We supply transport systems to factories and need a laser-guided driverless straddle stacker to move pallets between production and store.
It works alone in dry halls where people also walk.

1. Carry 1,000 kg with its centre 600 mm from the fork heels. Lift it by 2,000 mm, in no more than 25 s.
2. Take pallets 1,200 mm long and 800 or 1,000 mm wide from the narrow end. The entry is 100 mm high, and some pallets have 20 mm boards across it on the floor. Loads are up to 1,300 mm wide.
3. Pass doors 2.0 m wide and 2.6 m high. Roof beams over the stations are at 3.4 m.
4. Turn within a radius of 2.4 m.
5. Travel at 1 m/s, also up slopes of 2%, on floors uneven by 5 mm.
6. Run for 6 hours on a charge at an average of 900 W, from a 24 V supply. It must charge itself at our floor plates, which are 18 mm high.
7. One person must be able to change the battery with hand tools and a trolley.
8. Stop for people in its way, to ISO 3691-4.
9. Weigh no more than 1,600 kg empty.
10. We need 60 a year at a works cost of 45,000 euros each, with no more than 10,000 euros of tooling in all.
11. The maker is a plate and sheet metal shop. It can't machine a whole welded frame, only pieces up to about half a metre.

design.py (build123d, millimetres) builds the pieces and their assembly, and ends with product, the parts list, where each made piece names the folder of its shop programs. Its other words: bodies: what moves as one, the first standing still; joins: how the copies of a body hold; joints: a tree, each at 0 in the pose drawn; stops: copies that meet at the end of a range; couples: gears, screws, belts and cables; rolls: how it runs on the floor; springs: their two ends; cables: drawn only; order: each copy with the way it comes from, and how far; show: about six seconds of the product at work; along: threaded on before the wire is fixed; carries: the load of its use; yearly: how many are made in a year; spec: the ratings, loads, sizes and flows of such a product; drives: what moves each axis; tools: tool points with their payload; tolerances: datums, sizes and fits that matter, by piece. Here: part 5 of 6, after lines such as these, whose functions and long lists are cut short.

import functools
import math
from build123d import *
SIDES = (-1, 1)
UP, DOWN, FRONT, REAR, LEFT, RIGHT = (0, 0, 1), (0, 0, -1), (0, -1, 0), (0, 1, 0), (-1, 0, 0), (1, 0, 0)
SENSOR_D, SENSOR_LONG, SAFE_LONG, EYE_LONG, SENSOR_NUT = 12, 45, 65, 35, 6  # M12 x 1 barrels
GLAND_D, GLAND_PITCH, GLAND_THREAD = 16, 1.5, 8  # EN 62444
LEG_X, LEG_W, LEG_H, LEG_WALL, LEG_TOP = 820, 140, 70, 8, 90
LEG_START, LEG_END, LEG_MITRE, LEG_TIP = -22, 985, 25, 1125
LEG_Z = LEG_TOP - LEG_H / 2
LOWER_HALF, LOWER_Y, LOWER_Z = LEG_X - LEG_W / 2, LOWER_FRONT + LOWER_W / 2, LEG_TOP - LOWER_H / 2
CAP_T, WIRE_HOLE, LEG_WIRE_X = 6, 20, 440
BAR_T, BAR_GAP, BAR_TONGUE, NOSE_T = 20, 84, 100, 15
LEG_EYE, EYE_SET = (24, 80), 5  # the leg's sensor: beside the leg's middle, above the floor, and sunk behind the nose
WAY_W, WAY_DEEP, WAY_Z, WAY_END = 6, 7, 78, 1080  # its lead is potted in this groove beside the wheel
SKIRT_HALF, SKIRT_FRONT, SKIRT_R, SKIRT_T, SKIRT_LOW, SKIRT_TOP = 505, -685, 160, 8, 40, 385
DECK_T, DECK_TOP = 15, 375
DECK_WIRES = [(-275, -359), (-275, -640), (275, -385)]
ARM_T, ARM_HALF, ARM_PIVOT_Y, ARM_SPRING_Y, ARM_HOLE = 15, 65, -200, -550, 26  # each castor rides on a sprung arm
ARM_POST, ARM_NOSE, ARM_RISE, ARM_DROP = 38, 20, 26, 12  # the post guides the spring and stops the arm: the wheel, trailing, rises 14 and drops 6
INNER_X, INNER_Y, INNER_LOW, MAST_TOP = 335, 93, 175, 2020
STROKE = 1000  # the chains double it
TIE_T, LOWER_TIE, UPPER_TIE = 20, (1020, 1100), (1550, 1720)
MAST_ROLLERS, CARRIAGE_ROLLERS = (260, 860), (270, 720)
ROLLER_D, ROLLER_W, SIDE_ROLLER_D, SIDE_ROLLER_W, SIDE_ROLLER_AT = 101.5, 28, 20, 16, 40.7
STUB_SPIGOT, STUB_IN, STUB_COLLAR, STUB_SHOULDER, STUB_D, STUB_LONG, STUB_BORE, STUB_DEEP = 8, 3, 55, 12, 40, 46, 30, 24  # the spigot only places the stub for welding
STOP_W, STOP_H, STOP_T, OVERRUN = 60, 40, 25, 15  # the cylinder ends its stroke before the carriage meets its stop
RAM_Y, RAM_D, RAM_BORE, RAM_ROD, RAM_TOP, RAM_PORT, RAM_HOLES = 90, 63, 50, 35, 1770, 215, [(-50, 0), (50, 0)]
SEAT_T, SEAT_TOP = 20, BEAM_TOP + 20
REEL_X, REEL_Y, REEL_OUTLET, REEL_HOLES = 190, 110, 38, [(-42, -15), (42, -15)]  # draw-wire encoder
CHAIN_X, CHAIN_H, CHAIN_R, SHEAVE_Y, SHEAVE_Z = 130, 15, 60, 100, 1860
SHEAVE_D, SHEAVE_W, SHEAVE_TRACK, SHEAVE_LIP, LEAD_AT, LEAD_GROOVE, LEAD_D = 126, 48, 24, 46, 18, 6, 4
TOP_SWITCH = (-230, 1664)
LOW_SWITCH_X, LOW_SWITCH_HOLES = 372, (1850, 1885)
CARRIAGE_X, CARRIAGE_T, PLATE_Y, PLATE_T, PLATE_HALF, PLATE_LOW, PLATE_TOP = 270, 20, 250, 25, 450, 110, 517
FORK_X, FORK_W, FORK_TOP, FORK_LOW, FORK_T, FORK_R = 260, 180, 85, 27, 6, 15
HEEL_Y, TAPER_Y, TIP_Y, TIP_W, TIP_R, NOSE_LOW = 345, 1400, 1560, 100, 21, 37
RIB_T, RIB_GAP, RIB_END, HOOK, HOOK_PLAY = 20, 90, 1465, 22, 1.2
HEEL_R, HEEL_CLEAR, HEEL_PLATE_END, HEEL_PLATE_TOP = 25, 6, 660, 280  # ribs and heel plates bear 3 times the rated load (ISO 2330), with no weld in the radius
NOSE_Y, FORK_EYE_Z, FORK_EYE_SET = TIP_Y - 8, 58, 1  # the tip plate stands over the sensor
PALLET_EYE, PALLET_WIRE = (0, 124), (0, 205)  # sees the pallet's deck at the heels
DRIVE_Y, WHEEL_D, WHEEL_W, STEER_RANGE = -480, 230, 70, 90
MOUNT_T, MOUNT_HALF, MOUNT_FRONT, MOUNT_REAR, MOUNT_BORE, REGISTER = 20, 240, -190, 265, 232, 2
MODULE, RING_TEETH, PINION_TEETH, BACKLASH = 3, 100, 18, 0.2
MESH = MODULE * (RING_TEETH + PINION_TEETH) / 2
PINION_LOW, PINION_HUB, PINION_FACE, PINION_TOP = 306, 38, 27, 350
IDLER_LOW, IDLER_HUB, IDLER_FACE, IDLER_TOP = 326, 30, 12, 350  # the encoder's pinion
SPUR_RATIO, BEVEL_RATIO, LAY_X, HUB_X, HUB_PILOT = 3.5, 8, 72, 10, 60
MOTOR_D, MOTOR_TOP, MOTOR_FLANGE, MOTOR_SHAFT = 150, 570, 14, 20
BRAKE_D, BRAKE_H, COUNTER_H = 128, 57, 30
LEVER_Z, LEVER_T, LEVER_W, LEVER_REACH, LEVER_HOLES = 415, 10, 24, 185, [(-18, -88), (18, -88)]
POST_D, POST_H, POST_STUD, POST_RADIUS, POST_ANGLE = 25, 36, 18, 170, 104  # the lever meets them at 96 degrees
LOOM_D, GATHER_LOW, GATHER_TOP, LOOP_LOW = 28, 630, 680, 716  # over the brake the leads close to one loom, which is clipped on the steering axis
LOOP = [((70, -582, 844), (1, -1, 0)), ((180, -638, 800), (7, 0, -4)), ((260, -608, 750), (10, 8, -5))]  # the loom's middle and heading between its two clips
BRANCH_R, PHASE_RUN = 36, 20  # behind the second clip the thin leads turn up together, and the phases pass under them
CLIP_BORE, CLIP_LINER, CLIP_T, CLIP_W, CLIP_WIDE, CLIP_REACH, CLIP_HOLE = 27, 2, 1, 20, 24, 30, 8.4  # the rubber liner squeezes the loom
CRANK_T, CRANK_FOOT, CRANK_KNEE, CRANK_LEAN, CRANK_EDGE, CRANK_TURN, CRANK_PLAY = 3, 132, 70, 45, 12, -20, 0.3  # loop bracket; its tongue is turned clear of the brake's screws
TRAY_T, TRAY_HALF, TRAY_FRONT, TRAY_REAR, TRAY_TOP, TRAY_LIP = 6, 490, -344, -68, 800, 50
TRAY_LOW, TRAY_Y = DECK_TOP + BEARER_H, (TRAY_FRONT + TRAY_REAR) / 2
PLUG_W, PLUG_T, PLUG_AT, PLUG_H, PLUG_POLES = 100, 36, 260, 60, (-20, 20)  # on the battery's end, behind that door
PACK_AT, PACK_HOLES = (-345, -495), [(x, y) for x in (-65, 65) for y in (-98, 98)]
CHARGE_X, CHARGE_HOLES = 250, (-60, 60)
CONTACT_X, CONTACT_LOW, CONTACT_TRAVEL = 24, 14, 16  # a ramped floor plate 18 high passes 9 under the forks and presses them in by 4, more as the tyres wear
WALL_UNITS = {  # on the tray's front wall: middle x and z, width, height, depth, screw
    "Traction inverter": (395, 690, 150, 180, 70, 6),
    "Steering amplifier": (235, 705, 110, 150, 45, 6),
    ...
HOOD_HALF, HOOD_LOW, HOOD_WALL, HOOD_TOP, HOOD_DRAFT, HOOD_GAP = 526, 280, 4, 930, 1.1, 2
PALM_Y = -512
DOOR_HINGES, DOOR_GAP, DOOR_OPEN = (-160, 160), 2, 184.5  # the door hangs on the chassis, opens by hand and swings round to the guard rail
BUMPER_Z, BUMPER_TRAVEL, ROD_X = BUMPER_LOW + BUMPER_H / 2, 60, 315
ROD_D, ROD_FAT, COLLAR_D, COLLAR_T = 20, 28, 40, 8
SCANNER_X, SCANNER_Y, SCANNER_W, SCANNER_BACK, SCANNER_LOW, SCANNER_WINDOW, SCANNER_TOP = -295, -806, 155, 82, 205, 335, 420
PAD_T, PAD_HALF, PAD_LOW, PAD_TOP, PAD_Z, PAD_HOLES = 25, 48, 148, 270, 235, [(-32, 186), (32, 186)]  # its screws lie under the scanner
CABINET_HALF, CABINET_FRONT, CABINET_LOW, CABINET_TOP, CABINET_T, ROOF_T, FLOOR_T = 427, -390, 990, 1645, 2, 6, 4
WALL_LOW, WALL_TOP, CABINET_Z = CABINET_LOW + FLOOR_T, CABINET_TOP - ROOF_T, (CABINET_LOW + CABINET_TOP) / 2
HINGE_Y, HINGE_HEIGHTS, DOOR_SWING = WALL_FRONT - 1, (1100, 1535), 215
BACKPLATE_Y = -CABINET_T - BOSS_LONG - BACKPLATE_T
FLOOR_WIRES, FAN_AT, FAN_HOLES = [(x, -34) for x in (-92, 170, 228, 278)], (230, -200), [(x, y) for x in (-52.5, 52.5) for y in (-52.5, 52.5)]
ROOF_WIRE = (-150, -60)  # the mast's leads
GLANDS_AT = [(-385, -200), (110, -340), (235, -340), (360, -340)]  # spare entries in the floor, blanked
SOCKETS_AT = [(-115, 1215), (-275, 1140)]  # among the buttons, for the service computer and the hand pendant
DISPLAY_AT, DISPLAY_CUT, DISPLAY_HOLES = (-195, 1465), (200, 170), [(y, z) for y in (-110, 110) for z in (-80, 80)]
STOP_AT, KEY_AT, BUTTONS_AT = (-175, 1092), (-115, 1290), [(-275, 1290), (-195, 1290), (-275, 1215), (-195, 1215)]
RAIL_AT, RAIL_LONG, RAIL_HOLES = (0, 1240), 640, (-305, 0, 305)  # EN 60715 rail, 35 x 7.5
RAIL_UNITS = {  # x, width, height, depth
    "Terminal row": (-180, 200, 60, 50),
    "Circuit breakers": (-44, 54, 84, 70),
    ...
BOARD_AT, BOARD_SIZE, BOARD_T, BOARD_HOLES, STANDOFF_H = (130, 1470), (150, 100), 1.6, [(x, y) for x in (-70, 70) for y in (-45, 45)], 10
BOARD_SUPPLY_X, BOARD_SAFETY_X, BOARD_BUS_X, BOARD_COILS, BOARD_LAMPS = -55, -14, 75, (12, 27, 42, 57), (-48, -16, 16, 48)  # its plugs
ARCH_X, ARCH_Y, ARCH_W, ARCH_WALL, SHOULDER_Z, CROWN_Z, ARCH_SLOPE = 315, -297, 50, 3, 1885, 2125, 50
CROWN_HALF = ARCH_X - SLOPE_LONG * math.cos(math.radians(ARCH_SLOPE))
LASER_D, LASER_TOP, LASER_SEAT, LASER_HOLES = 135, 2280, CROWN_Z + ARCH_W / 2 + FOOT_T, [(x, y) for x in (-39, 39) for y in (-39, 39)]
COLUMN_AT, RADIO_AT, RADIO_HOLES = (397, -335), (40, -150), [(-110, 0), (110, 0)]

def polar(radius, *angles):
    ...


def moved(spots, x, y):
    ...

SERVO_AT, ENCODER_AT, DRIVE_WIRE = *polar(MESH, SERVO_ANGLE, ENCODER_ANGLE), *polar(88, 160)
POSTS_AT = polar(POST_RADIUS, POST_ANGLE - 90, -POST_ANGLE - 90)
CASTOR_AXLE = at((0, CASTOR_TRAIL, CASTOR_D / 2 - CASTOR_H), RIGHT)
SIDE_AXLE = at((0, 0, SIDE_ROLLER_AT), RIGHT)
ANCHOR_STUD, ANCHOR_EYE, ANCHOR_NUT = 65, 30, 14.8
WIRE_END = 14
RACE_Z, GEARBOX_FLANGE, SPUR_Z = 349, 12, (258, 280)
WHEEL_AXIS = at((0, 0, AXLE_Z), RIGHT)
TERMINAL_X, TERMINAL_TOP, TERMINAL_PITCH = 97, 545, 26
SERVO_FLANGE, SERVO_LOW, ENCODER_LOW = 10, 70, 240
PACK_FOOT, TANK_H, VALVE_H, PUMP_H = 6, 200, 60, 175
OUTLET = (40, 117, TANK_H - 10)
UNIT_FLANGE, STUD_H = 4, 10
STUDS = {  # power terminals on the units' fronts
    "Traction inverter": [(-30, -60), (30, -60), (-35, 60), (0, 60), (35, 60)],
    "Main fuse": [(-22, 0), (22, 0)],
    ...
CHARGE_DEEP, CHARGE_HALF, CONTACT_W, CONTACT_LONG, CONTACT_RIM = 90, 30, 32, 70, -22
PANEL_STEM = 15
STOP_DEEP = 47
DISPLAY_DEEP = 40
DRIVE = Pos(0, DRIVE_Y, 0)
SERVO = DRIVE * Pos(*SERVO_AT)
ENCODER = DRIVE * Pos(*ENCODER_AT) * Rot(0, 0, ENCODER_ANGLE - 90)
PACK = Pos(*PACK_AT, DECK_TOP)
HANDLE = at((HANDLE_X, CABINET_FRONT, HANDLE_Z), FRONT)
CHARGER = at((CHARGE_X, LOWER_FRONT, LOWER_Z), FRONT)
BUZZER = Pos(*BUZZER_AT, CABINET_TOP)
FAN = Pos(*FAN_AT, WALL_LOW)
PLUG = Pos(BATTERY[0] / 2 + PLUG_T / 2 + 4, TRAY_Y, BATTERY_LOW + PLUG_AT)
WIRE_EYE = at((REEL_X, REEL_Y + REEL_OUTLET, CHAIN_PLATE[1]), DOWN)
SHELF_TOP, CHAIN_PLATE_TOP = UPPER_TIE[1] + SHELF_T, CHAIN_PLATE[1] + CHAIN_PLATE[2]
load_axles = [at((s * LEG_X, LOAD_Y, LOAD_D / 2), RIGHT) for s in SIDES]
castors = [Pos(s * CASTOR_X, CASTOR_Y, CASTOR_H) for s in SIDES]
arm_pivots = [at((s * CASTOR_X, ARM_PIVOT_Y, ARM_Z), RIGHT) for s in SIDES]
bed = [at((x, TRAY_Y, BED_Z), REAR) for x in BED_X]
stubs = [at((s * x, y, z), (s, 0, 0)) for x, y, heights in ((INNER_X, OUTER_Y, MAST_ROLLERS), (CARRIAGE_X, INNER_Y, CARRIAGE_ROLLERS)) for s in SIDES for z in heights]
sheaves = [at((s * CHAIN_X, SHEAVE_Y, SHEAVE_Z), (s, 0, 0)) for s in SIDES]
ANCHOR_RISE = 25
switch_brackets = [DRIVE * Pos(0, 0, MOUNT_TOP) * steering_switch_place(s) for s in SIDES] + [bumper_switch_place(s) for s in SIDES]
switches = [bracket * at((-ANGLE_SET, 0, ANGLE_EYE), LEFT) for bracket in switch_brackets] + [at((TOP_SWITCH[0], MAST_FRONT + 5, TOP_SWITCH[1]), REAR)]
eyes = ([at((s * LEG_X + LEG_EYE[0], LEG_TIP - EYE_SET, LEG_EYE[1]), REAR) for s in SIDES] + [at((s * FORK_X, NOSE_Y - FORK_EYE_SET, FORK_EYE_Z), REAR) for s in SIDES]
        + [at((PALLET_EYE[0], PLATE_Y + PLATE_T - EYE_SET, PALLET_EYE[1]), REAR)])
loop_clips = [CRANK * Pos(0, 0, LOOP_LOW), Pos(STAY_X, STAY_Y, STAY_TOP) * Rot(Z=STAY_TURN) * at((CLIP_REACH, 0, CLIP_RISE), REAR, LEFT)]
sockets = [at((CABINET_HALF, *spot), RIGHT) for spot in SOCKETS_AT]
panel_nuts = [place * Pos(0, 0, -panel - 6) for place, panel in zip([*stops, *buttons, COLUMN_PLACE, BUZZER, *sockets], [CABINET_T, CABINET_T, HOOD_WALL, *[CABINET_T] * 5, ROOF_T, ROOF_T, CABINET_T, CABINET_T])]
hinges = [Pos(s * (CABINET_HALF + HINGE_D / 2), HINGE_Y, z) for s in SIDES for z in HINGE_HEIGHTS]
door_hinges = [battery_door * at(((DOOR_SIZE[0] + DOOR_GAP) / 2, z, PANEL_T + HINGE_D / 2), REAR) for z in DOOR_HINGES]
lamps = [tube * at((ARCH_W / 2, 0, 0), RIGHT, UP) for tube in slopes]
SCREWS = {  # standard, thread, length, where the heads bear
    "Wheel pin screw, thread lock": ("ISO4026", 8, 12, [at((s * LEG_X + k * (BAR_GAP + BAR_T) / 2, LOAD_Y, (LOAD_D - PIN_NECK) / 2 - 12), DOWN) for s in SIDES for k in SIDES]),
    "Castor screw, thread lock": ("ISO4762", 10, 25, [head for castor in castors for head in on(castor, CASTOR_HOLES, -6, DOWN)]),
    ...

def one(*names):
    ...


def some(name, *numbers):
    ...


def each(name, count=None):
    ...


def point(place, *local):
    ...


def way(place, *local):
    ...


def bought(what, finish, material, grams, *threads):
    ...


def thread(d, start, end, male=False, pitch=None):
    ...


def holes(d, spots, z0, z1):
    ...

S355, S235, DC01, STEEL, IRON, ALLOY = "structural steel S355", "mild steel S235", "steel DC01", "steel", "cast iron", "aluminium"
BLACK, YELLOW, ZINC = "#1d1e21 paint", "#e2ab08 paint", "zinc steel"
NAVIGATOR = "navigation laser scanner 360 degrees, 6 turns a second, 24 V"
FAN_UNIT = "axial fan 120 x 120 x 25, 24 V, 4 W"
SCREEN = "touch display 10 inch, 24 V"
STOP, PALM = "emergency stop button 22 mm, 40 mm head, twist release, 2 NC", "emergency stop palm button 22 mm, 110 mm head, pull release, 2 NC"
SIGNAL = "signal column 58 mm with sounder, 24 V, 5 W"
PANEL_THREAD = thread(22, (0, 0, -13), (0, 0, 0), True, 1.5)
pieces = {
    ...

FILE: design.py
    "DIN rail": bought("mounting rail EN 60715, 35 x 7.5 x 640", ZINC, STEEL, 230),
    "Terminal row": bought("terminal blocks 2.5 mm2 with rail clip and end clamps", "grey plastic", "pa6", 350),
    "Circuit breakers": bought("three DC circuit breakers 24 V, 6 A, with rail clip", "white plastic", "pa6", 330),
    "Input module": bought("CAN module 24 V, 16 digital and 4 analogue inputs, 4 outputs of 0.5 A, with rail clip", "light grey plastic", "pc", 250),
    "Converter": bought("isolated converter 24 V to 24 V, 360 W, with rail clip", ALLOY, ALLOY, 1100),
    "Safety controller": bought("two-channel safety controller with force-guided relay outputs and contactor feedback, 24 V, with rail clip", "yellow plastic", "pc", 550),
    "Speed monitor": bought("safe speed, direction and angle module for two encoders, PL d, 24 V, with rail clip", "yellow plastic", "pc", 170),
    "Precharge breaker": bought("DC circuit breaker 24 V, 6 A, with rail clip", "white plastic", "pa6", 110),
    "Key relay": bought("battery guard relay 24 V, 40 A, with key input, opens under 21.6 V, with rail clip", "grey plastic", "pa6", 180),
    "Fan frame": bought(FAN_UNIT, "black plastic", "pbt", 100),
    "Fan rotor": bought(FAN_UNIT, "dark grey plastic", "pbt", 70),
    "Fan guard": bought("finger guard for a 120 mm fan, with filter mat", "black plastic", "abs", 45),
    "Display": bought(SCREEN, "#9a9ca0 plastic", "abs", 1100, *holes(4, DISPLAY_HOLES, 0, 8)),
    "Display screen": bought(SCREEN, "#dfe3ea plastic", "glass", 120),
    "Emergency stop body": bought(STOP, "yellow plastic", "pa6", 14, PANEL_THREAD),
    "Emergency stop head": bought(STOP, "#b3221b plastic", "pa6", 14),
    "Emergency stop contacts": bought(STOP, "grey plastic", "pa6", 28),
    "Palm stop body": bought(PALM, "black plastic", "pa6", 14, PANEL_THREAD),
    "Palm stop head": bought(PALM, "#9c1c1c plastic", "pa6", 90),
    "Palm stop contacts": bought(PALM, "grey plastic", "pa6", 28),
    "Push button": bought("push button 22 mm, momentary, 1 NO", "black plastic", "pa6", 25, PANEL_THREAD),
    "Key switch": bought("key switch 22 mm, off, manual and automatic, three contacts", "chrome", "zinc", 60, PANEL_THREAD),
    "Navigation laser base": bought(NAVIGATOR, "#23282a paint", ALLOY, 1000, *holes(6, LASER_HOLES, 0, 14)),
    "Navigation laser window": bought(NAVIGATOR, "#a8323c plastic", "pc", 400),
    "Laser junction box": bought("junction box 76 x 50 x 58 with terminals", "white plastic", "abs", 120),
    "Warning lamp": bought("amber LED flashing lamp 24 V, 3 W", "#ff9a1f plastic", "pc", 120),
    "Signal column foot": bought(SIGNAL, "#2b2b28 plastic", "pc", 150, thread(22, (0, 0, -15), (0, 0, 0), True, 1.5)),
    "Signal column light": bought(SIGNAL, "#efe4de plastic", "pc", 400),
    "Signal column neck": bought(SIGNAL, "#2b2b28 plastic", "pc", 40),
    "Signal column sounder": bought(SIGNAL, "#d9cb8c plastic", "pc", 60),
    "Radio": bought("wireless LAN client 24 V, 6 W, two aerials", "#ddd6b8 plastic", "abs", 600),
    "Buzzer": bought("panel buzzer 22 mm, 24 V, 1 W, 46 mm dome", "black plastic", "abs", 50, thread(22, (0, 0, -PANEL_STEM), (0, 0, 0), True, 1.5)),
    "Panel socket": bought("keyed panel socket 22 mm, 8 poles, with cap", "grey plastic", "pa6", 25, thread(22, (0, 0, -PANEL_STEM), (0, 0, 0), True, 1.5)),
}
pieces["Stop post"]["threads"] = [thread(12, (0, 0, -4), (0, 0, -POST_STUD), True)]  # set with thread lock
pieces["Drive plate"]["threads"] = holes(12, POSTS_AT, MOUNT_T, 0)
pieces["Upper tie"]["threads"] = [thread(SENSOR_D, (*TOP_SWITCH, 0), (*TOP_SWITCH, TIE_T), pitch=1)]
pieces["Cabinet floor"]["threads"] = [thread(GLAND_D, (*spot, 0), (*spot, FLOOR_T), pitch=GLAND_PITCH) for spot in GLANDS_AT]
pieces["Leg nose"]["threads"] = [thread(SENSOR_D, (*LEG_EYE, 0), (*LEG_EYE, NOSE_T), pitch=1)]
pieces["Fork nose"]["threads"] = [thread(SENSOR_D, (0, NOSE_Y, FORK_EYE_Z - NOSE_LOW), (0, NOSE_Y - FORK_T, FORK_EYE_Z - NOSE_LOW), pitch=1)]
pieces["Carriage plate"]["threads"] = [thread(SENSOR_D, (*PALLET_EYE, 0), (*PALLET_EYE, PLATE_T), pitch=1)]
for name in ("Hood screw", "Panel screw"):
    pieces[name]["finish"] = YELLOW
for name in ("Roller circlip", "Pin circlip", "Sheave circlip", "Beam grommet", "Deck grommet", "Bulkhead grommet", "Floor grommet", "Roof grommet"):
    pieces[name]["flexible"] = True

# Bodies and joints. Rollers 1 to 4 ride on the inner mast, 5 to 8 on the carriage.

HANDS = ((1, "left"), (2, "right"))


def roller_set(*numbers):
    return [copy for name in ("Roller stub", "Mast roller inner ring", "Roller circlip", "Side roller shim", "Side roller holder") for copy in some(name, *numbers)]


bodies = {
    "chassis": one("Lower beam"),
    "steered unit": one("Slewing ring inner", "Adapter plate", "Gearbox housing", "Traction stator", "Brake body", "Traction encoder", "Steering motor", "Steering encoder", "Steering lever")
    + one("Loop bracket", "Loop clip", "Loop clip liner", "Loop clip nut", "Loop clip screw, thread lock")
    + [copy for name in ("Gearbox screw", "Motor screw", "Brake screw, thread lock", "Traction encoder screw, thread lock", "Steering motor screw", "Steering encoder screw, thread lock", "Lever screw") for copy in each(name)],
    "drive wheel": one("Gearbox output", "Drive wheel") + each("Wheel screw, thread lock"),
    "lay shaft": one("Gearbox lay shaft"),
    "traction rotor": one("Traction rotor", "Gearbox input", "Brake disc", "Traction encoder hub", "Encoder hub screw"),
    "steering pinion": one("Steering motor shaft", "Steering pinion", "Pinion washer", "Pinion screw, thread lock"),
    "encoder pinion": one("Steering encoder shaft", "Encoder pinion", "Encoder pinion screw"),
    "inner mast": one("Left inner channel", "Right inner channel", "Head plate", "Head band", "Cylinder rod", "Rod screw, thread lock") + each("Inner tie", 2) + each("Sheave lug", 4) + each("Chain keeper", 2) + each("Stop block", 4)
    + each("Stop block screw") + each("Sheave pin screw, thread lock") + each("Sheave pin", 2) + each("Pin circlip", 2) + each("Sheave spacer", 4) + each("Sheave bearing inner ring", 4) + roller_set(1, 2, 3, 4),
    "carriage": one("Carriage plate", "Chain plate", "Draw wire end") + each("Fork rib", 4) + each("Heel plate", 4) + roller_set(5, 6, 7, 8) + some("Sensor nut", 12, 13, 14) + some("Photoelectric sensor", 5)
    + [copy for name in ("Carriage cheek", "Fork blade", "Fork shank", "Fork hanger", "Fork tip", "Fork nose", "Fork washer", "Fork screw, thread lock") for copy in each(name, 2)]
    + [copy for name in ("Chain anchor", "Anchor nut", "Anchor lock nut", "Photoelectric sensor") for copy in some(name, 3, 4)],
    "bumper": one("Bumper", "Bumper beam") + [copy for name in ("Bumper rod", "Bumper pin", "Bumper collar", "Collar screw, thread lock", "Bumper screw", "Bumper nut", "Beam sleeve", "Spring seat") for copy in each(name, 2)],
    "left door": one("Left door", "Door lip") + some("Hinge upper half", 1, 2),
    "right door": one("Right door", "Handle plate") + some("Hinge upper half", 3, 4) + each("Handle screw, thread lock"),
    "handle": one("Handle lever", "Handle cam"),
    "battery door": one("Battery door") + some("Hinge upper half", 5, 6),
    "fan": one("Fan rotor"),
    **{f"{hand} load wheel": some("Load wheel", k) + some("Wheel bearing outer ring", 2 * k - 1, 2 * k) for k, hand in HANDS},
    **{f"{hand} castor arm": some("Castor arm", k) + some("Castor hub", k) + some("Castor plate", k) + some("Castor bush", 2 * k - 1, 2 * k) + some("Castor shim", 2 * k - 1, 2 * k)
       + some("Castor screw, thread lock", *range(4 * k - 3, 4 * k + 1)) for k, hand in HANDS},
    **{f"{hand} contact": some("Charging contact", k) for k, hand in HANDS},
    **{f"bed roller {k}": some("Bed roller", k) for k in range(1, len(bed) + 1)},
    **{f"{hand} castor": some("Castor fork", k) for k, hand in HANDS},
    **{f"{hand} castor wheel": some("Castor wheel", k) for k, hand in HANDS},
    **{f"{hand} sheave": some("Sheave", k) + some("Sheave circlip", k) + some("Sheave bearing outer ring", 2 * k - 1, 2 * k) for k, hand in HANDS},
    **{f"roller {k}": some("Mast roller outer ring", k) for k in range(1, 9)},
    **{f"side roller {k}": some("Side roller", k) for k in range(1, 9)},
}


def hinge(name, base, place, moves=None, **more):
    return {"name": name, "type": "hinge", "on": base, "moves": moves or name, "at": point(place), "axis": way(place), **more}


ARM_STOPS = [Vector(ARM_PIVOT_Y - ARM_SPRING_Y + d / 2, ARM_T / 2 + gap) for d, gap in ((ARM_POST, ARM_RISE), (COLLAR_D, ARM_DROP))]
ARM_UP, ARM_DOWN = [round(math.degrees(math.atan2(edge.Y, edge.X) - math.asin(ARM_T / 2 / edge.length)), 2) for edge in ARM_STOPS]

joints = [
    hinge("steering", "chassis", DRIVE * Pos(0, 0, RACE_Z), "steered unit", range=[-STEER_RANGE, STEER_RANGE]),
    hinge("traction", "steered unit", DRIVE * WHEEL_AXIS, "drive wheel"),
    hinge("lay shaft", "steered unit", DRIVE * Pos(LAY_X, 0, SPUR_Z[0])),
    hinge("traction rotor", "steered unit", DRIVE * Pos(0, 0, LEVER_Z)),
    hinge("steering pinion", "steered unit", SERVO * Pos(0, 0, PINION_TOP)),
    hinge("encoder pinion", "steered unit", ENCODER * Pos(0, 0, IDLER_TOP)),
    {"name": "lift", "type": "slide", "on": "chassis", "moves": "inner mast", "at": [0, RAM_Y, MAST_ROLLERS[1]], "axis": UP, "range": [0, STROKE]},
    {"name": "carriage", "type": "slide", "on": "inner mast", "moves": "carriage", "at": [0, INNER_Y, CARRIAGE_ROLLERS[1]], "axis": UP, "range": [0, STROKE + OVERRUN]},  # the chains leave the overrun unused
    {"name": "bumper", "type": "slide", "on": "chassis", "moves": "bumper", "at": [0, SKIRT_FRONT, BUMPER_Z], "axis": REAR, "range": [0, BUMPER_TRAVEL]},  # on its pins it also yaws by up to 5.5 degrees
    *[hinge(f"{hand} castor arm", "chassis", arm_pivots[k - 1], range=[-ARM_UP, ARM_DOWN], holds_by="load") for k, hand in HANDS],
    *[{"name": f"{hand} contact", "type": "slide", "on": "chassis", "moves": f"{hand} contact", "at": point(CHARGER, s * CONTACT_X, CONTACT_RIM, CHARGE_DEEP / 2), "axis": UP, "range": [0, CONTACT_TRAVEL],
       "holds_by": "load"} for s, (_, hand) in zip(SIDES, HANDS)],
    hinge("handle", "right door", HANDLE, range=[0, 90], holds_by=one("Handle cam", "Mullion")),
    hinge("right door", "chassis", hinges[2], range=[0, DOOR_SWING], after={"handle": 90}, lifts_off=True),
    hinge("left door", "chassis", hinges[0], range=[-DOOR_SWING, 0], after={"handle": 90, "right door": 90}, lifts_off=True),
    hinge("battery door", "chassis", door_hinges[0], range=[0, DOOR_OPEN], holds_by="hand", lifts_off=True),  # two magnets keep it shut
    hinge("fan", "chassis", FAN),
    *[hinge(f"{hand} sheave", "inner mast", sheaves[k - 1]) for k, hand in HANDS],
    *[hinge(f"{hand} load wheel", "chassis", load_axles[k - 1]) for k, hand in HANDS],
    *[hinge(f"{hand} castor", f"{hand} castor arm", castors[k - 1]) for k, hand in HANDS],
    *[hinge(f"{hand} castor wheel", f"{hand} castor", castors[k - 1] * CASTOR_AXLE) for k, hand in HANDS],
    *[hinge(f"bed roller {k}", "chassis", place) for k, place in enumerate(bed, 1)],
    *[hinge(f"roller {k}", "inner mast" if k < 5 else "carriage", place * Pos(0, 0, STUB_SHOULDER + ROLLER_W / 2)) for k, place in enumerate(stubs, 1)],
    *[hinge(f"side roller {k}", "inner mast" if k < 5 else "carriage", place * SIDE_AXLE) for k, place in enumerate(stubs, 1)],
]

couples = [
    {"follows": "lay shaft", "drive": "traction", "ratio": BEVEL_RATIO, "between": one("Gearbox lay shaft", "Gearbox output"), "unit": True},
    {"follows": "traction rotor", "drive": "lay shaft", "ratio": -SPUR_RATIO, "between": one("Gearbox input", "Gearbox lay shaft"), "unit": True},
    {"follows": "steering pinion", "drive": "steering", "ratio": RING_TEETH / PINION_TEETH, "between": one("Steering pinion", "Slewing ring outer")},
    {"follows": "encoder pinion", "drive": "steering", "ratio": RING_TEETH / PINION_TEETH, "between": one("Encoder pinion", "Slewing ring outer")},
    {"follows": "carriage", "drive": "lift", "ratio": 1, "cable": True},  # two leaf chains BL534, drawn as round cords
]


def pairs(kind, *rows):
    """Joins of each row's first copy to all that follow it."""
    return [[row[0], other, kind] for row in rows for other in row[1:]]


# Welds are MAG fillets; the cabinet and the arch are TIG welded. Beams, caps and gussets meet the legs in 8 mm fillets all round, with the flare grooves filled.
joins = [
    *pairs("weld", one("Lower beam", "Upper beam"), one("Bulkhead", "Lower beam", "Deck", "Mast yoke"), one("Skirt", "Deck", "Scanner pad") + each("Hood boss", 4) + each("Bumper guide", 2),
           one("Upper beam", "Cylinder seat") + each("Beam cap", 2), one("Deck") + each("Castor bracket", 4) + each("Castor post", 2) + each("Tray bearer", 2),
           one("Upper tie", "Shelf ledge"), one("Battery tray", "Loop stay"), *[some("Castor arm", k) + some("Castor hub", k) for k in (1, 2)],
           *[some("Straddle leg", k) + one("Lower beam", "Upper beam") + some("Leg cap", k) + some("Leg rib", k) + some("Wheel bar", k) + some("Grooved bar", k) for k in (1, 2)],
           *[some("Leg gusset", k) + some("Straddle leg", k) + one("Lower beam") for k in (1, 2)],
           *[some("Leg nose", k) + some("Wheel bar", k) + some("Grooved bar", k) for k in (1, 2)],
           *[some("Cheek", k) + one("Upper beam", "Bulkhead", "Skirt", "Mast yoke") + some("Guard rail", k) for k in (1, 2)],
           some("Cheek", 2) + one("Door post", "Hood rest"), one("Door post") + some("Hinge lower half", 5, 6), one("Battery door") + some("Hinge upper half", 5, 6),
           *[some("Outer channel", k) + one("Upper beam", "Mast yoke", "Lower tie", "Upper tie") for k in (1, 2)],
           one("Left inner channel", "Head plate") + each("Inner tie", 2) + some("Roller stub", 1, 2), one("Right inner channel", "Head plate") + each("Inner tie", 2) + some("Roller stub", 3, 4),
           one("Head plate", "Head band") + each("Sheave lug", 4) + each("Chain keeper", 2), one("Carriage plate", "Chain plate"),
           *[some("Carriage cheek", k) + one("Carriage plate", "Chain plate") + some("Roller stub", 2 * k + 3, 2 * k + 4) for k in (1, 2)],
           *[some(name, k) + some("Fork rib", 2 * k - 1, 2 * k) for k in (1, 2) for name in ("Fork blade", "Fork shank", "Fork hanger", "Fork tip")],
           *[some("Heel plate", k) + some("Fork rib", k) + some("Fork blade", (k + 1) // 2) + some("Fork shank", (k + 1) // 2) for k in range(1, 5)],
           *[some("Fork tip", k) + some("Fork blade", k) + some("Fork nose", k) for k in (1, 2)],
           one("Cabinet wall", "Cabinet roof", "Cabinet floor") + each("Backplate boss", 4) + each("Hinge lower half", 4),
           one("Left door", "Door lip") + some("Hinge upper half", 1, 2), one("Right door") + some("Hinge upper half", 3, 4),
           *[some("Arch leg", k) + some("Arch foot", k) + some("Arch slope", k) for k in (1, 2)], one("Arch crown", "Laser seat") + each("Arch slope", 2)),
    *pairs("press", *[some("Load wheel", k) + some("Wheel bearing outer ring", 2 * k - 1, 2 * k) for k in (1, 2)],
           *[some("Sheave", k) + some("Sheave bearing outer ring", 2 * k - 1, 2 * k) for k in (1, 2)],
           *[some("Bumper guide", k) + some("Guide bush", 2 * k - 1, 2 * k) for k in (1, 2)],
           *[some("Roller stub", k) + some("Mast roller inner ring", k) for k in range(1, 9)],
           *[some("Castor hub", k) + some("Castor bush", 2 * k - 1, 2 * k) for k in (1, 2)],
           *[some("Bumper rod", k) + some("Bumper pin", k) for k in (1, 2)]),
    *pairs("press", one("Hood") + each("Hood insert", 4)),  # knurled, and melted in
    *pairs("clamp", one("DIN rail", *RAIL_UNITS)),
    *pairs("snap", one("Lower beam") + each("Beam grommet", 2), one("Deck") + each("Deck grommet", 3), one("Bulkhead") + each("Bulkhead grommet", 2),
           one("Cabinet floor") + each("Floor grommet", 4), one("Cabinet roof", "Roof grommet"), *[some("Sheave pin", k) + some("Pin circlip", k) for k in (1, 2)]),
]

# Wiring
# Ties, the clips of leads that lie still and the glands of bought units are not drawn
# The steered unit's nine leads are torsion cables for 180 degrees a metre each way, the signal leads screened. They are tied to the motor and clipped on the steering axis,
#   and lie loose side by side for over 500 mm from there to the clip on the loop stay.
# Traction rail, 246 A, 390 A peak: battery 24 V, 300 Ah -> plug -> power terminals -> 300 A fuse -> main contactor -> branch fuses, 70 mm2. Each minus returns to the terminals.
#   Traction motor, 95 A, 200 A peak: 125 A fuse, 25 mm2, inverter, three phase leads; its encoder and temperature sensor go to the inverter.
#   Steering motor, 21 A, 60 A peak: 30 A fuse, 6 mm2, servo amplifier, one hybrid lead for power and encoder.
#   Pump motor, 130 A: 150 A fuse, 35 mm2, pump contactor.
#   The charging contacts end at the terminals' tap, plus through the fused charge relay: they are dead until the input module closes it on a charger.
# Key rail, ahead of the main contactor: 25 A fuse, 4 mm2 -> key relay. The relay opens with the key at off, and when the battery stays under 21.6 V; nothing then draws on the battery.
#   Precharge: key relay -> 6 A breaker, 1.5 mm2 -> the key inputs of inverter and amplifier, which fill their DC links through their own resistors and report it by CAN.
#   The battery's plug is the disconnect: it is pulled by hand, behind a door that opens by hand.
# Control rail, 10 A: key relay -> isolated converter 24 V, 15 A -> three 6 A breakers -> terminal row.
#   First breaker, 4 A: output board. It feeds brake, both contactor coils and lowering valve through the trunk and the junction box; lamps, signal column and fan directly.
#   Second breaker, 3.5 A: computer, navigation laser, display and radio, each by a lead of its own.
#   Third breaker, 2.5 A: safety controller, speed monitor, scanner, input module, encoders and sensors.
#   Computer: Ethernet to laser, radio, display and service socket; CAN to inverter, amplifier, steering and height encoders, input module and output board.
#   Input module, by way of the terminal row: steering and mast switches, pallet sensor, pressure transducer, charge voltage and current; it drives the buzzer and the charge relay's coil.
#   Lowering stops when the pressure falls below the empty forks', before a chain goes slack.
#   Safety controller: three stop buttons, scanner and each bumper switch on two channels; key switch, push buttons and pendant socket; both contactors' mirror contacts;
#   the four sensors in fork tips and leg noses, which it tests in turn. Its speed monitor reads speed, direction and steering angle from the safe outputs of both encoders.
#   One channel opens the plus of the board's coil outputs and the other each coil's return; both take the torque off inverter and amplifier by wire.
#   A stop so drops both contactors, applies the brake and shuts the valve. The main contactor closes again only on precharged drives, and after both have been seen open.
#   Bumper first, the scanner's field, chosen by the monitored speed and angle, stops the truck from 1 m/s; the monitor trips at 1.1 m/s.
#   With the field muted, forks first or by pendant it creeps at 0.25 m/s, and the monitor trips at 0.27 m/s: laden, the truck then stops in 50 mm, and 5 more trip a bumper switch.
#   That is within the bumper's 60 mm. Forks first no bumper leads: the four sensors trip 300 mm before what stands in the way of a fork or leg, and load stations and charging places are marked as hazard zones (ISO 3691-4).

RED, BLUE, ORANGE, GREY, DARK, VIOLET = "red rubber", "blue rubber", "orange rubber", "grey rubber", "black rubber", "#5b3a86 rubber"


def lead(d, finish, *corners, bend=4):
    """A cable along its corners, each rounded to bend diameters. A fourth entry names the body, if it isn't the chassis."""
    points, carriers = [Vector(*c[:3]) for c in corners], [c[3] if len(c) > 3 else "chassis" for c in corners]
    ways = [(b - a).normalized() for a, b in zip(points, points[1:])]
    stations = [(carriers[0], points[0], ways[0])]
    for carrier, corner, before, after in zip(carriers[1:], points[1:], ways, ways[1:]):
        reach = bend * d * math.tan(math.radians(before.get_angle(after)) / 2)
        stations += [(carrier, corner - before * reach, before), (carrier, corner + after * reach, after)]
    stations.append((carriers[-1], points[-1], ways[-1]))
    stations = [b for a, b in zip([None, *stations], stations) if not a or (b[1] - a[1]).length > 0.5]
    return {"d": d, "finish": finish, "through": [[carrier, [round(v, 2) for v in spot], [round(v, 4) for v in heading]] for carrier, spot, heading in stations]}


def stud(name, k, y):
    """The way into a terminal on the tray's wall, from a corner at y in front of it."""
    x, z, _, _, depth, _ = WALL_UNITS[name]
    u, v = STUDS[name][k]
    return [(x + u, y, z + v), (x + u, TRAY_FRONT - depth - STUD_H, z + v)]


def socket(k):
    return stud("Junction box", k, -426)


def strap(d, finish, start, end, y, bend=4):
    return lead(d, finish, *stud(*start, y)[::-1], *stud(*end, y), bend=bend)


def tail(switch, length=SENSOR_LONG):
    return [point(switch, 0, 0, -length - behind) for behind in (0, 22)]


def on_unit(x, y, z):
    return (x, DRIVE_Y + y, z, "steered unit")


def station(spot, heading):
    return ["chassis", [round(v, 2) for v in spot], [round(v, 4) for v in heading]]


def loop_lead(d, finish, angle, start, rest, top=None):
    """From the steered unit through the service loop, at angle round the loom's core or as that core. Behind the second clip it rises to top, if that is given."""
    offset = Vector() if angle is None else Vector(*polar((LOOM_D - d) / 2, angle + CRANK_TURN)[0])
    cable, before = lead(d, finish, *[on_unit(*c) for c in start], *[on_unit(offset.X, offset.Y, z) for z in (GATHER_TOP, LOOP_LOW + CLIP_WIDE / 2)]), Vector(UP)
    for middle, heading in [*LOOP, (point(loop_clips[1], 0, 0, -CLIP_WIDE / 2), way(loop_clips[1]))]:
        after = Vector(*heading).normalized()
        offset, before = offset.rotate(Axis((0, 0, 0), before.cross(after)), before.get_angle(after)), after
        cable["through"].append(station(Vector(*middle) + offset, after))
    mouth = Vector(*middle) + offset + after * CLIP_WIDE
    if top:
        x, y, z = mouth + (after + Vector(UP)) * (BRANCH_R - offset.Z)
        cable["through"] += [station(mouth, after), *lead(d, finish, (x, y, z), (x, y, top), *rest)["through"]]
    else:
        cable["through"] += lead(d, finish, tuple(mouth), tuple(mouth + after * PHASE_RUN), *rest)["through"]
    return cable


def through_deck(k, x, y, low, high):
    return [(DECK_WIRES[k][0] + x, DECK_WIRES[k][1] + y, z) for z in (low, high)]


def through_roof(k, high):
    """Five leads share the roof's grommet."""
    (x, y), = moved(polar(4.5, 180 + 72 * k), *ROOF_WIRE)
    terminal = -160 + 5 * (x - ROOF_WIRE[0]) + y - ROOF_WIRE[1]
    return [(x, y, high), (x, y, 1600), (terminal, y - 35, 1560), (terminal, y - 35, 1350), (terminal, -40, 1310), (terminal, -40, TERMINALS_TOP)]


def to_terminal(x, y, z):
    """Forward of the computer, and down into the terminal row."""
    return [(x, y, z), (x, -46, z), (x, -46, TERMINALS_TOP)]


def on_rail(name, x, y, edge, z):
    """Into the upper or lower terminals of a unit on the rail, x from its middle, from a corner at height z."""
    middle, _, height, _ = RAIL_UNITS[name]
    return [(middle + x, y, z), (middle + x, y, RAIL_AT[1] + edge * height / 2)]


def through_floor(k, x, y, *heights):
    return [(FLOOR_WIRES[k][0] + x, FLOOR_WIRES[k][1] + y, z) for z in heights]


def to_board(x, edge, z, y):
    """Into a plug at the output board's upper or lower edge."""
    return [(BOARD_AT[0] + x, y, z), (BOARD_AT[0] + x, BOARD_Y, BOARD_AT[1] + edge * BOARD_SIZE[1] / 2)]


def down_arch(s, y):
    return [(s * ARCH_X, ARCH_Y + y, SHOULDER_Z), (s * ARCH_X, ARCH_Y + y, 1590)]


def over_sheave(x, first):
    """From the carriage up over a sheave, and down to the chassis."""
    return [first, ["inner mast", [x, SHEAVE_Y + CHAIN_R, SHEAVE_Z], UP], ["inner mast", [x, SHEAVE_Y, SHEAVE_Z + CHAIN_R], FRONT], ["inner mast", [x, SHEAVE_Y - CHAIN_R, SHEAVE_Z], DOWN]]


def chain(s):
    x, eye = s * CHAIN_X, ANCHOR_RISE + ANCHOR_EYE
    return {"d": CHAIN_H, "finish": "blackened steel", "through": [*over_sheave(x, ["carriage", [x, SHEAVE_Y + CHAIN_R, CHAIN_PLATE_TOP + eye], UP]), ["chassis", [x, SHEAVE_Y - CHAIN_R, SHELF_TOP + eye], DOWN]]}


def mast_lead(x, out, k, *start):
    """From the carriage over a sheave to the roof. Its spiral part keeps it taut in its groove, and takes up the chains' wear."""
    y = SHEAVE_Y + CHAIN_R
    spiral = [(x + 18 * out * u, y + 18 * v, 450 + 12 * n) for n, (u, v) in enumerate([(0, 0), (1, 0), (1, 1), (0, 1)] * 6 + [(0, 0)])]
    *moving, last = lead(LEAD_D, GREY, *[(*c, "carriage") for c in (*start, (x, y, 385), *spiral, (x, y, 760))], bend=3.2)["through"]
    fixed = lead(LEAD_D, GREY, (x, SHEAVE_Y - CHAIN_R, 1795), (x, SHEAVE_Y - CHAIN_R, 1765), (x, -10 - 20 * k, 1765), *through_roof(k, 1750 - 20 * k))
    return {**fixed, "through": moving + over_sheave(x, last) + fixed["through"]}


def fork_lead(s):
    x, y, window = s * FORK_X, HEEL_Y - 30, s * (FORK_X - RIB_GAP / 2 + 4)
    return mast_lead(s * (CHAIN_X + LEAD_AT), s, 1 if s < 0 else 2, (x, NOSE_Y - FORK_EYE_SET - EYE_LONG, FORK_EYE_Z), (x, y, FORK_EYE_Z), (x, y, HEEL_PLATE_TOP + 20), (window, y, 385), (window, PLATE_Y - 30, 385))


def leg_lead(s, *rest):
    x, y, groove = s * LEG_X + LEG_EYE[0], LEG_TIP - EYE_SET - EYE_LONG, s * LEG_X + (BAR_GAP + WAY_DEEP) / 2
    return lead(LEAD_D, GREY, (x, y, LEG_EYE[1]), (x, y - 10.5, LEG_EYE[1]), (groove, y - 15, WAY_Z), (groove, LEG_END - BAR_TONGUE - 20, WAY_Z), (s * LEG_X, LOWER_Y, LEG_Z),
                (s * LEG_WIRE_X, LOWER_Y, LOWER_Z), (s * LEG_WIRE_X, -75, LOWER_Z), *rest, bend=3.1)


CONNECTOR_TOP, CONNECTOR_LOW, RELAY_TOP, RELAY_LOW, WALL_Y = 792, 732, 657, 567, TRAY_FRONT - 8
TERMINALS_LOW, TERMINALS_TOP, BOARD_Y = 1210, 1270, BACKPLATE_Y - STANDOFF_H - BOARD_T - 2
PLUS, MINUS = ("Power terminals", 0), ("Power terminals", 1)
PANEL_BACK, PUMP_X, PUMP_Z = CABINET_HALF - STOP_DEEP, PACK_AT[0] + 70, DECK_TOP + TANK_H + VALVE_H + PUMP_H - 35
SAFETY_FRONT, DRIVES_TOP = BACKPLATE_Y - RAIL_UNITS["Safety controller"][3], 780
VALVE_X, VALVE_Z = PACK_AT[0] + 20, DECK_TOP + TANK_H + 30
ELBOW, TRANSDUCER = point(PACK, *OUTLET), point(PACK, 80, 0, TANK_H + 35)

cables = [
    *[chain(s) for s in SIDES],
    {"d": 1, "finish": "stainless steel", "through": [["chassis", [REEL_X, REEL_Y + REEL_OUTLET, SEAT_TOP + 78], UP], ["carriage", point(WIRE_EYE, 0, 0, WIRE_END), UP]]},  # draw wire
    lead(15, DARK, (0, RAM_Y - 65, RAM_PORT), (0, -150, RAM_PORT), (-282, -150, RAM_PORT), *through_deck(0, -7, 0, RAM_PORT, 410), (*ELBOW[:2], 480), ELBOW, bend=6.7),  # hose EN 853 2SN, DN 6, bent to 100
    # Traction rail
    *[lead(16, colour, point(PLUG, 0, y, PLUG_H), (PLUG.position.X, TRAY_Y + y, z), (to, -363, z), (to, -363, CONNECTOR_TOP), bend=3.2) for colour, y, to, z in zip((RED, BLUE), PLUG_POLES[::-1], (97, 133), (868, 850))],
    *[lead(10, colour, point(CHARGER, s * CONTACT_X, 0, CHARGE_DEEP), (CHARGE_X + s * CONTACT_X, -185, LOWER_Z), *through_deck(2, 8 * s, 0, 250, 445 + 8 * s), (x, -364, 445 + 8 * s), (x, -364, end))
      for colour, s, x, end in zip((RED, BLUE), SIDES, (110, 144), (RELAY_LOW, CONNECTOR_LOW))],
    lead(10, RED, (110, -364, RELAY_TOP), (110, -364, CONNECTOR_LOW)),
    strap(16, RED, PLUS, ("Main fuse", 0), -445, bend=3.2),
    strap(16, RED, ("Main fuse", 1), ("Main contactor", 0), -480, bend=3.2),
    strap(16, RED, ("Main contactor", 1), ("Branch fuses", 0), -500, bend=3.2),
    strap(10, RED, ("Branch fuses", 3), ("Traction inverter", 1), -530),
    strap(10, BLUE, MINUS, ("Traction inverter", 0), -475),
    strap(12, RED, ("Branch fuses", 1), ("Pump contactor", 1), -615),
    lead(12, RED, *stud("Pump contactor", 0, PACK_AT[1] + 18)[::-1], (PUMP_X + 25, PACK_AT[1] + 18, PUMP_Z), (PUMP_X, PACK_AT[1] + 18, PUMP_Z), bend=3.2),
    lead(12, BLUE, (PUMP_X, PACK_AT[1] - 18, PUMP_Z), (-215, PACK_AT[1] - 18, PUMP_Z), (-215, -640, 700), *stud(*MINUS, -640)),
    strap(6, RED, ("Branch fuses", 2), ("Steering amplifier", 1), -425),
    strap(6, BLUE, MINUS, ("Steering amplifier", 0), -425),
    # Steered unit
    *[loop_lead(10, ORANGE, 68 * k, [(TERMINAL_X, k * TERMINAL_PITCH, z) for z in (TERMINAL_TOP, GATHER_LOW)], [*under, *stud("Traction inverter", 3 - k, y)])
      for k, under, y in ((-1, [(382, -476, 712)], -457), (0, [(362, -470, 726)], -449), (1, [(343, -464, 738)], -440))],
    loop_lead(6, GREY, None, [(0, 0, MOTOR_TOP + BRAKE_H + COUNTER_H)], [(395, -380, 805), (395, -380, DRIVES_TOP)], top=805),
    loop_lead(8, ORANGE, 180, [(-52, MESH, 170), (-95, MESH, 170), *[(DRIVE_WIRE[0] + 1, DRIVE_WIRE[1] - 3, z) for z in (180, GATHER_LOW)]], [(235, -368, 818), (235, -368, DRIVES_TOP)], top=818),
    loop_lead(6, VIOLET, 115, [(*ENCODER_AT, ENCODER_LOW), (*ENCODER_AT, 210), *[(DRIVE_WIRE[0] - 1, DRIVE_WIRE[1] + 5, z) for z in (210, GATHER_LOW)]],
              [(100, -400, 805), (-135, -445, 805), (-135, -445, 640), *socket(11)], top=805),
    loop_lead(5, DARK, 216, [(-BRAKE_D / 2, 0, 612), (-88, 0, 612), (-88, 0, 650)], [(100, -410, 828), (-145, -460, 828), (-145, -460, 650), *socket(10)], top=828),
    # Sensors, coils and bus in the body
    lead(LEAD_D, GREY, *tail(switches[0]), (-254, -460, 470), *socket(3)),
    lead(LEAD_D, GREY, *tail(switches[1]), (245, WALL_Y, 415), (-125, WALL_Y, 415), (-135, -420, 470), *socket(2)),
    *[lead(LEAD_D, GREY, *tail(switch, SAFE_LONG), (s * 206, -666, 344 + 3 * s), *through_deck(1, 6 + 3 * s, -8, 344 + 3 * s, 440), (-240 + 5 * s, -590, 475), *socket(k))
      for switch, s, k in zip(switches[2:4], SIDES, (4, 5))],
    lead(8, GREY, (SCANNER_X, SCANNER_Y + SCANNER_BACK, PAD_Z), (SCANNER_X, -634, PAD_Z), *through_deck(1, -2, 6, 320, 450), (-246, -600, 520), *stud("Junction box", 6, -440)),
    leg_lead(-1, (-290, -75, 130), *through_deck(0, 11, -9, 200, 430), (-215, -405, 460), *socket(0)),
    leg_lead(1, (400, -75, 120), (-250, -85, 120), *through_deck(0, 13, -2, 220, 420), (-190, -405, 450), *socket(1)),
    lead(6, VIOLET, (REEL_X, REEL_Y - 38, RAM_PORT), (REEL_X, -70, RAM_PORT), (REEL_X - 40, -100, 260), (-264, -100, 260), *through_deck(0, 11, 7, 260, 460), (-250, -400, 510), (-235, -440, 560), *socket(7)),
    lead(5, DARK, (VALVE_X, PACK_AT[1] - 100, VALVE_Z), (VALVE_X, -622, VALVE_Z), (-250, -622, VALVE_Z), *socket(9)),
    lead(5, DARK, (0, PALM_Y, HOOD_TOP - STOP_DEEP), (0, PALM_Y, 850), (-125, PALM_Y, 850), (-125, -450, 600), *socket(8)),
    lead(5, DARK, (-190, -365, 690), (-190, -365, 635)),
    lead(6, DARK, (363, WALL_Y, 545), (-148, WALL_Y, 545)),
    lead(5, DARK, (88, -362, 580), (-148, -362, 580)),
    lead(LEAD_D, GREY, TRANSDUCER, (-245, *TRANSDUCER[1:]), (-245, -370, TRANSDUCER[2]), (-222, -370, TRANSDUCER[2])),
    lead(6, VIOLET, (338, -378, 740), (272, -378, 740)),
    lead(6, GREY, (338, -378, 720), (272, -378, 720)),
    lead(6, VIOLET, (198, WALL_Y, 690), (-60, WALL_Y, 690), (-60, WALL_Y, 560), (-148, WALL_Y, 560)),
    # From the body to the cabinet
    lead(14, DARK, (-148, -368, 605), (FLOOR_WIRES[0][0], -368, 605), (FLOOR_WIRES[0][0], -368, 850), (*FLOOR_WIRES[0], 850), (*FLOOR_WIRES[0], TERMINALS_LOW)),
    lead(6, GREY, (*FLOOR_WIRES[1], 1192), (*FLOOR_WIRES[1], 812), (370, -376, 812), (370, -376, DRIVES_TOP)),
    # Safe outputs of the traction and steering encoders
    loop_lead(6, GREY, 245, [(-8, -8, MOTOR_TOP + BRAKE_H + COUNTER_H)], through_floor(2, 3.5, 0, 884, 1192), top=884),
    loop_lead(5, GREY, 144, [*[(ENCODER_AT[0] - 12, ENCODER_AT[1], z) for z in (ENCODER_LOW, 218)], *[(DRIVE_WIRE[0] - 6, DRIVE_WIRE[1] - 1.5, z) for z in (218, 655)]],
              through_floor(2, -3.5, 0, 894, 1192), top=894),
    # Key rail: to the key relay, on to the converter and the precharge breaker, and from there to both drives
    lead(5, RED, (272, -360, 580), (320, -360, 580), (320, -360, 822), *through_floor(3, 3, 3, 822, 1198)),
    lead(5, BLUE, (115, -363, CONNECTOR_TOP), (115, -363, 822), *through_floor(3, -3, 3, 822, 1198)),
    *[lead(5, colour, *on_rail("Key relay", -6, y, 1, 1328)[::-1], *on_rail("Converter", 10, y, 1, 1328)) for colour, y in ((RED, -54), (BLUE, -66))],
    lead(LEAD_D, RED, *on_rail("Key relay", 4, -35, 1, 1305)[::-1], *on_rail("Precharge breaker", 0, -35, 1, 1305)),
    *[lead(LEAD_D, RED, *on_rail("Precharge breaker", 0, y, -1, 1160)[::-1], *through_floor(3, 3 * s, -3, 1090, 833), (x, -370, 833), (x, -370, DRIVES_TOP)) for s, y, x in zip(SIDES, (-40, -60), (260, 420))],
    lead(LEAD_D, DARK, (PANEL_BACK, KEY_AT[0], KEY_AT[1] + 5), (355, KEY_AT[0], KEY_AT[1] + 5), *on_rail("Key relay", 12, -50, 1, 1320)),
    # In the cabinet
    lead(LEAD_D, GREY, *on_rail("Speed monitor", 0, -95, 1, 1312)[::-1], *on_rail("Safety controller", 22, -95, 1, 1312)),
    lead(6, GREY, (-190, -40, TERMINALS_LOW), (-190, -105, 1098), *on_rail("Safety controller", -35, -105, -1, 1098)),  # fork and leg sensors
    lead(6, RED, (45, -40, 1302), (45, -40, 1327), (-44, -40, 1327), (-44, -40, 1282)),
    *[lead(LEAD_D, RED, (18 * k - 62, -48, 1198), (18 * k - 62, -48, 1178 - 8 * k), (-106 - 7 * k, -48, 1178 - 8 * k), (-106 - 7 * k, -48, TERMINALS_LOW)) for k in range(3)],
    lead(6, BLUE, (80, -52, 1178), (80, -52, 1140), (-130, -52, 1140), (-130, -40, TERMINALS_LOW)),
    lead(8, GREY, (6, -62, 1190), (6, -62, 1152), (-145, -62, 1152), (-145, -46, TERMINALS_LOW)),
    *[lead(6, colour, (x, -36, TERMINALS_TOP), (x, -36, 1365)) for colour, x in ((RED, -220), (VIOLET, -200))],
    lead(6, RED, (-85, -28, TERMINALS_TOP), (-85, -28, 1345), *to_board(BOARD_SUPPLY_X, -1, 1345, -28)),
    lead(6, VIOLET, (-120, -40, TERMINALS_TOP), (-120, -40, 1300), (-120, -70, 1350), (250, -70, 1350), (250, BOARD_Y, BOARD_AT[1]), (BOARD_AT[0] + BOARD_BUS_X, BOARD_Y, BOARD_AT[1])),
    *[lead(LEAD_D, DARK, *to_board(x, -1, 1288, BOARD_Y)) for x in BOARD_COILS],
    lead(8, DARK, (-175, -40, TERMINALS_LOW), (-175, -80, 1110), (155, -80, 1110), (155, -80, 1192)),
    lead(8, GREY, (-160, -40, TERMINALS_LOW), (-160, -65, 1125), (140, -65, 1125), (140, -65, 1192)),
    lead(6, RED, (135, BOARD_Y, 1288), (135, BOARD_Y, 1320), *to_board(BOARD_SAFETY_X, -1, 1360, BOARD_Y)),
    *[lead(5, DARK, (s * PANEL_BACK, *STOP_AT), (185 + 15 * s, *STOP_AT), (185 + 15 * s, -60, STOP_AT[1]), (185 + 15 * s, -60, 1192)) for s in SIDES],
    lead(LEAD_D, GREY, (PANEL_BACK, KEY_AT[0], KEY_AT[1] - 5), (355, KEY_AT[0], KEY_AT[1] - 5), (320, -170, 1262), (200, -170, 1262), (200, SAFETY_FRONT, 1262)),
    *[lead(LEAD_D, GREY, (PANEL_BACK, y, z), (225 + y / 4, y, z), (225 + y / 4, SAFETY_FRONT, (z + RAIL_AT[1]) / 2)) for y, z in BUTTONS_AT],
    lead(6, GREY, (CABINET_HALF - DISPLAY_DEEP, *DISPLAY_AT), (-30, *DISPLAY_AT), (-30, -45, DISPLAY_AT[1]), (-93, -45, DISPLAY_AT[1])),
    lead(6, GREY, (*RADIO_AT, CABINET_TOP), (*RADIO_AT, 1590), (-45, -45, 1510), (-93, -45, 1510)),
    lead(LEAD_D, RED, (CABINET_HALF - DISPLAY_DEEP, DISPLAY_AT[0], 1430), (-94, DISPLAY_AT[0], 1430), *to_terminal(-94, DISPLAY_AT[0], 1320)),
    lead(LEAD_D, RED, *[(RADIO_AT[0], RADIO_AT[1] - 7, z) for z in (CABINET_TOP, 1560)], (-103, RADIO_AT[1] - 7, 1480), *to_terminal(-103, RADIO_AT[1] - 7, 1328)),
    lead(LEAD_D, DARK, point(BUZZER, 0, 0, -PANEL_STEM), point(BUZZER, 0, 0, -45), (-111, -110, 1380), *to_terminal(-111, -110, 1300)),
    lead(6, GREY, point(sockets[0], 0, 0, -PANEL_STEM), (365, *SOCKETS_AT[0]), (325, -50, 1250), (325, -85, 1400), (-30, -85, 1400), (-55, -45, 1400), (-93, -45, 1400)),
    lead(6, GREY, point(sockets[1], 0, 0, -PANEL_STEM), (185, *SOCKETS_AT[1]), *on_rail("Safety controller", 15, -100, -1, SOCKETS_AT[1][1])),
    lead(LEAD_D, DARK, (FAN_AT[0] + 60, FAN_AT[1], WALL_LOW + 12), (345, FAN_AT[1], WALL_LOW + 12), (345, -40, WALL_LOW + 12), (345, -40, 1555), *to_board(BOARD_LAMPS[3], 1, 1555, BOARD_Y)),
    lead(5, DARK, (*COLUMN_AT, CABINET_TOP - 15), (*COLUMN_AT, 1600), *to_board(BOARD_LAMPS[2], 1, 1565, BOARD_Y)),
    # Arch, mast and forks
    lead(6, GREY, (-5, ARCH_Y, LASER_SEAT), (-5, ARCH_Y, CROWN_Z - ARCH_W / 2)),
    lead(LEAD_D, RED, (0, ARCH_Y + 7, LASER_SEAT), (0, ARCH_Y + 7, CROWN_Z - ARCH_W / 2)),
    lead(LEAD_D, RED, (0, ARCH_Y - 8, CROWN_Z - ARCH_W / 2), (0, ARCH_Y - 8, CROWN_Z), (-CROWN_HALF, ARCH_Y - 10, CROWN_Z), *down_arch(-1, -10), *to_terminal(-240, -160, 1330)),
    lead(6, GREY, (5, ARCH_Y, CROWN_Z - ARCH_W / 2), (5, ARCH_Y, CROWN_Z), (CROWN_HALF, ARCH_Y - 10, CROWN_Z), *down_arch(1, -10), (-45, -45, 1490), (-93, -45, 1490)),

    *[lead(LEAD_D, DARK, point(lamp), point(lamp, 0, 0, -ARCH_W / 2), *down_arch(s, 6), *to_board(x, 1, 1570, BOARD_Y)) for lamp, s, x in zip(lamps, SIDES, BOARD_LAMPS)],
    lead(LEAD_D, GREY, (-LOW_SWITCH_X, 3, 1836), (-LOW_SWITCH_X, 3, 1813)),
    lead(LEAD_D, GREY, (-LOW_SWITCH_X, 3, 1767), (-LOW_SWITCH_X, 3, 1745), (-330, ROOF_WIRE[1], 1690), *through_roof(0, 1690)),
    lead(LEAD_D, GREY, point(switches[4], 0, 0, -SENSOR_LONG), (TOP_SWITCH[0], -45, TOP_SWITCH[1]), *through_roof(4, 1672)),
    *[fork_lead(s) for s in SIDES],
    mast_lead(CHAIN_X - LEAD_AT, -1, 3, point(eyes[4], 0, 0, -EYE_LONG), (*PALLET_WIRE, PALLET_EYE[1]), (*PALLET_WIRE, 385)),
]


# Order of assembly

def put(copies, side=None, travel=0, **more):
    copies = [copies] if isinstance(copies, str) else copies
    return {"put": copies, **({"from": list(side), "travel": travel} if side else {}), **more}


def group(name, steps, side=None, travel=0, **more):
    """What is built aside, and then put in as one."""
    return [{"group": name, "steps": steps}, put("@" + name, side, travel, **more)]


def drive_in(name, *numbers, further=2):
    """Screws go in along their axes."""
    _, _, length, heads = SCREWS[name]
    ways = {}
    for k in numbers or range(1, len(heads) + 1):
        ways.setdefault(tuple(way(heads[k - 1])), []).append(f"{name}-{k}")
    return [put(copies, side, length + further) for side, copies in ways.items()]


def both_hands(name, travel, count=1):
    return [put(some(name, *range(1, count + 1)), LEFT, travel), put(some(name, *range(count + 1, 2 * count + 1)), RIGHT, travel)]


def fit_rollers(*numbers):
    return [step for k in numbers for out in [way(stubs[k - 1])] for step in (
        put(some("Side roller shim", k), out, 30), put(some("Side roller holder", k) + some("Side roller", k), out, 40),
        put(some("Mast roller inner ring", k) + some("Mast roller outer ring", k), out, 45), put(some("Roller circlip", k), out, 15))]


def fit_anchors(*numbers):
    return [*[step for k in numbers for step in group(f"anchor {k}", [put(some("Chain anchor", k)), put(some("Anchor lock nut", k), DOWN, 45)], UP, 45)], put(some("Anchor nut", *numbers), DOWN, 25)]


def fit_switch(k):
    back, switch = way(switches[k - 1], *DOWN), some("Proximity switch", k) if k < 3 else some("Bumper switch", k - 2)
    return group(f"switch {k}", [put(some("Switch bracket", k)), put(switch, back, 25), put(some("Sensor nut", 2 * k - 1), way(switches[k - 1]), 20), put(some("Sensor nut", 2 * k), back, 50)],
                 way(switch_brackets[k - 1]), 45) + drive_in("Bracket screw, thread lock", 2 * k - 1, 2 * k, further=150)


def fit_clip(k):
    return [put(some("Loop clip", k) + some("Loop clip liner", k), UP, 30), *drive_in("Loop clip screw, thread lock", k)]


def fit_panel_nut(k):
    return put(some("Panel nut", k), way(panel_nuts[k - 1], *DOWN), 15 if k in (1, 2, 3, 9, 10) else 50)


def leg_steps(k):
    return group(f"leg {k}", [put(some("Straddle leg", k)), put(some("Wheel bar", k) + some("Grooved bar", k), REAR, BAR_TONGUE + 5), put(some("Leg nose", k), REAR, 20),
                              put(some("Leg rib", k), FRONT, 230), put(some("Leg cap", k), FRONT, 20)], (2 * k - 3, 0, 0), 20)
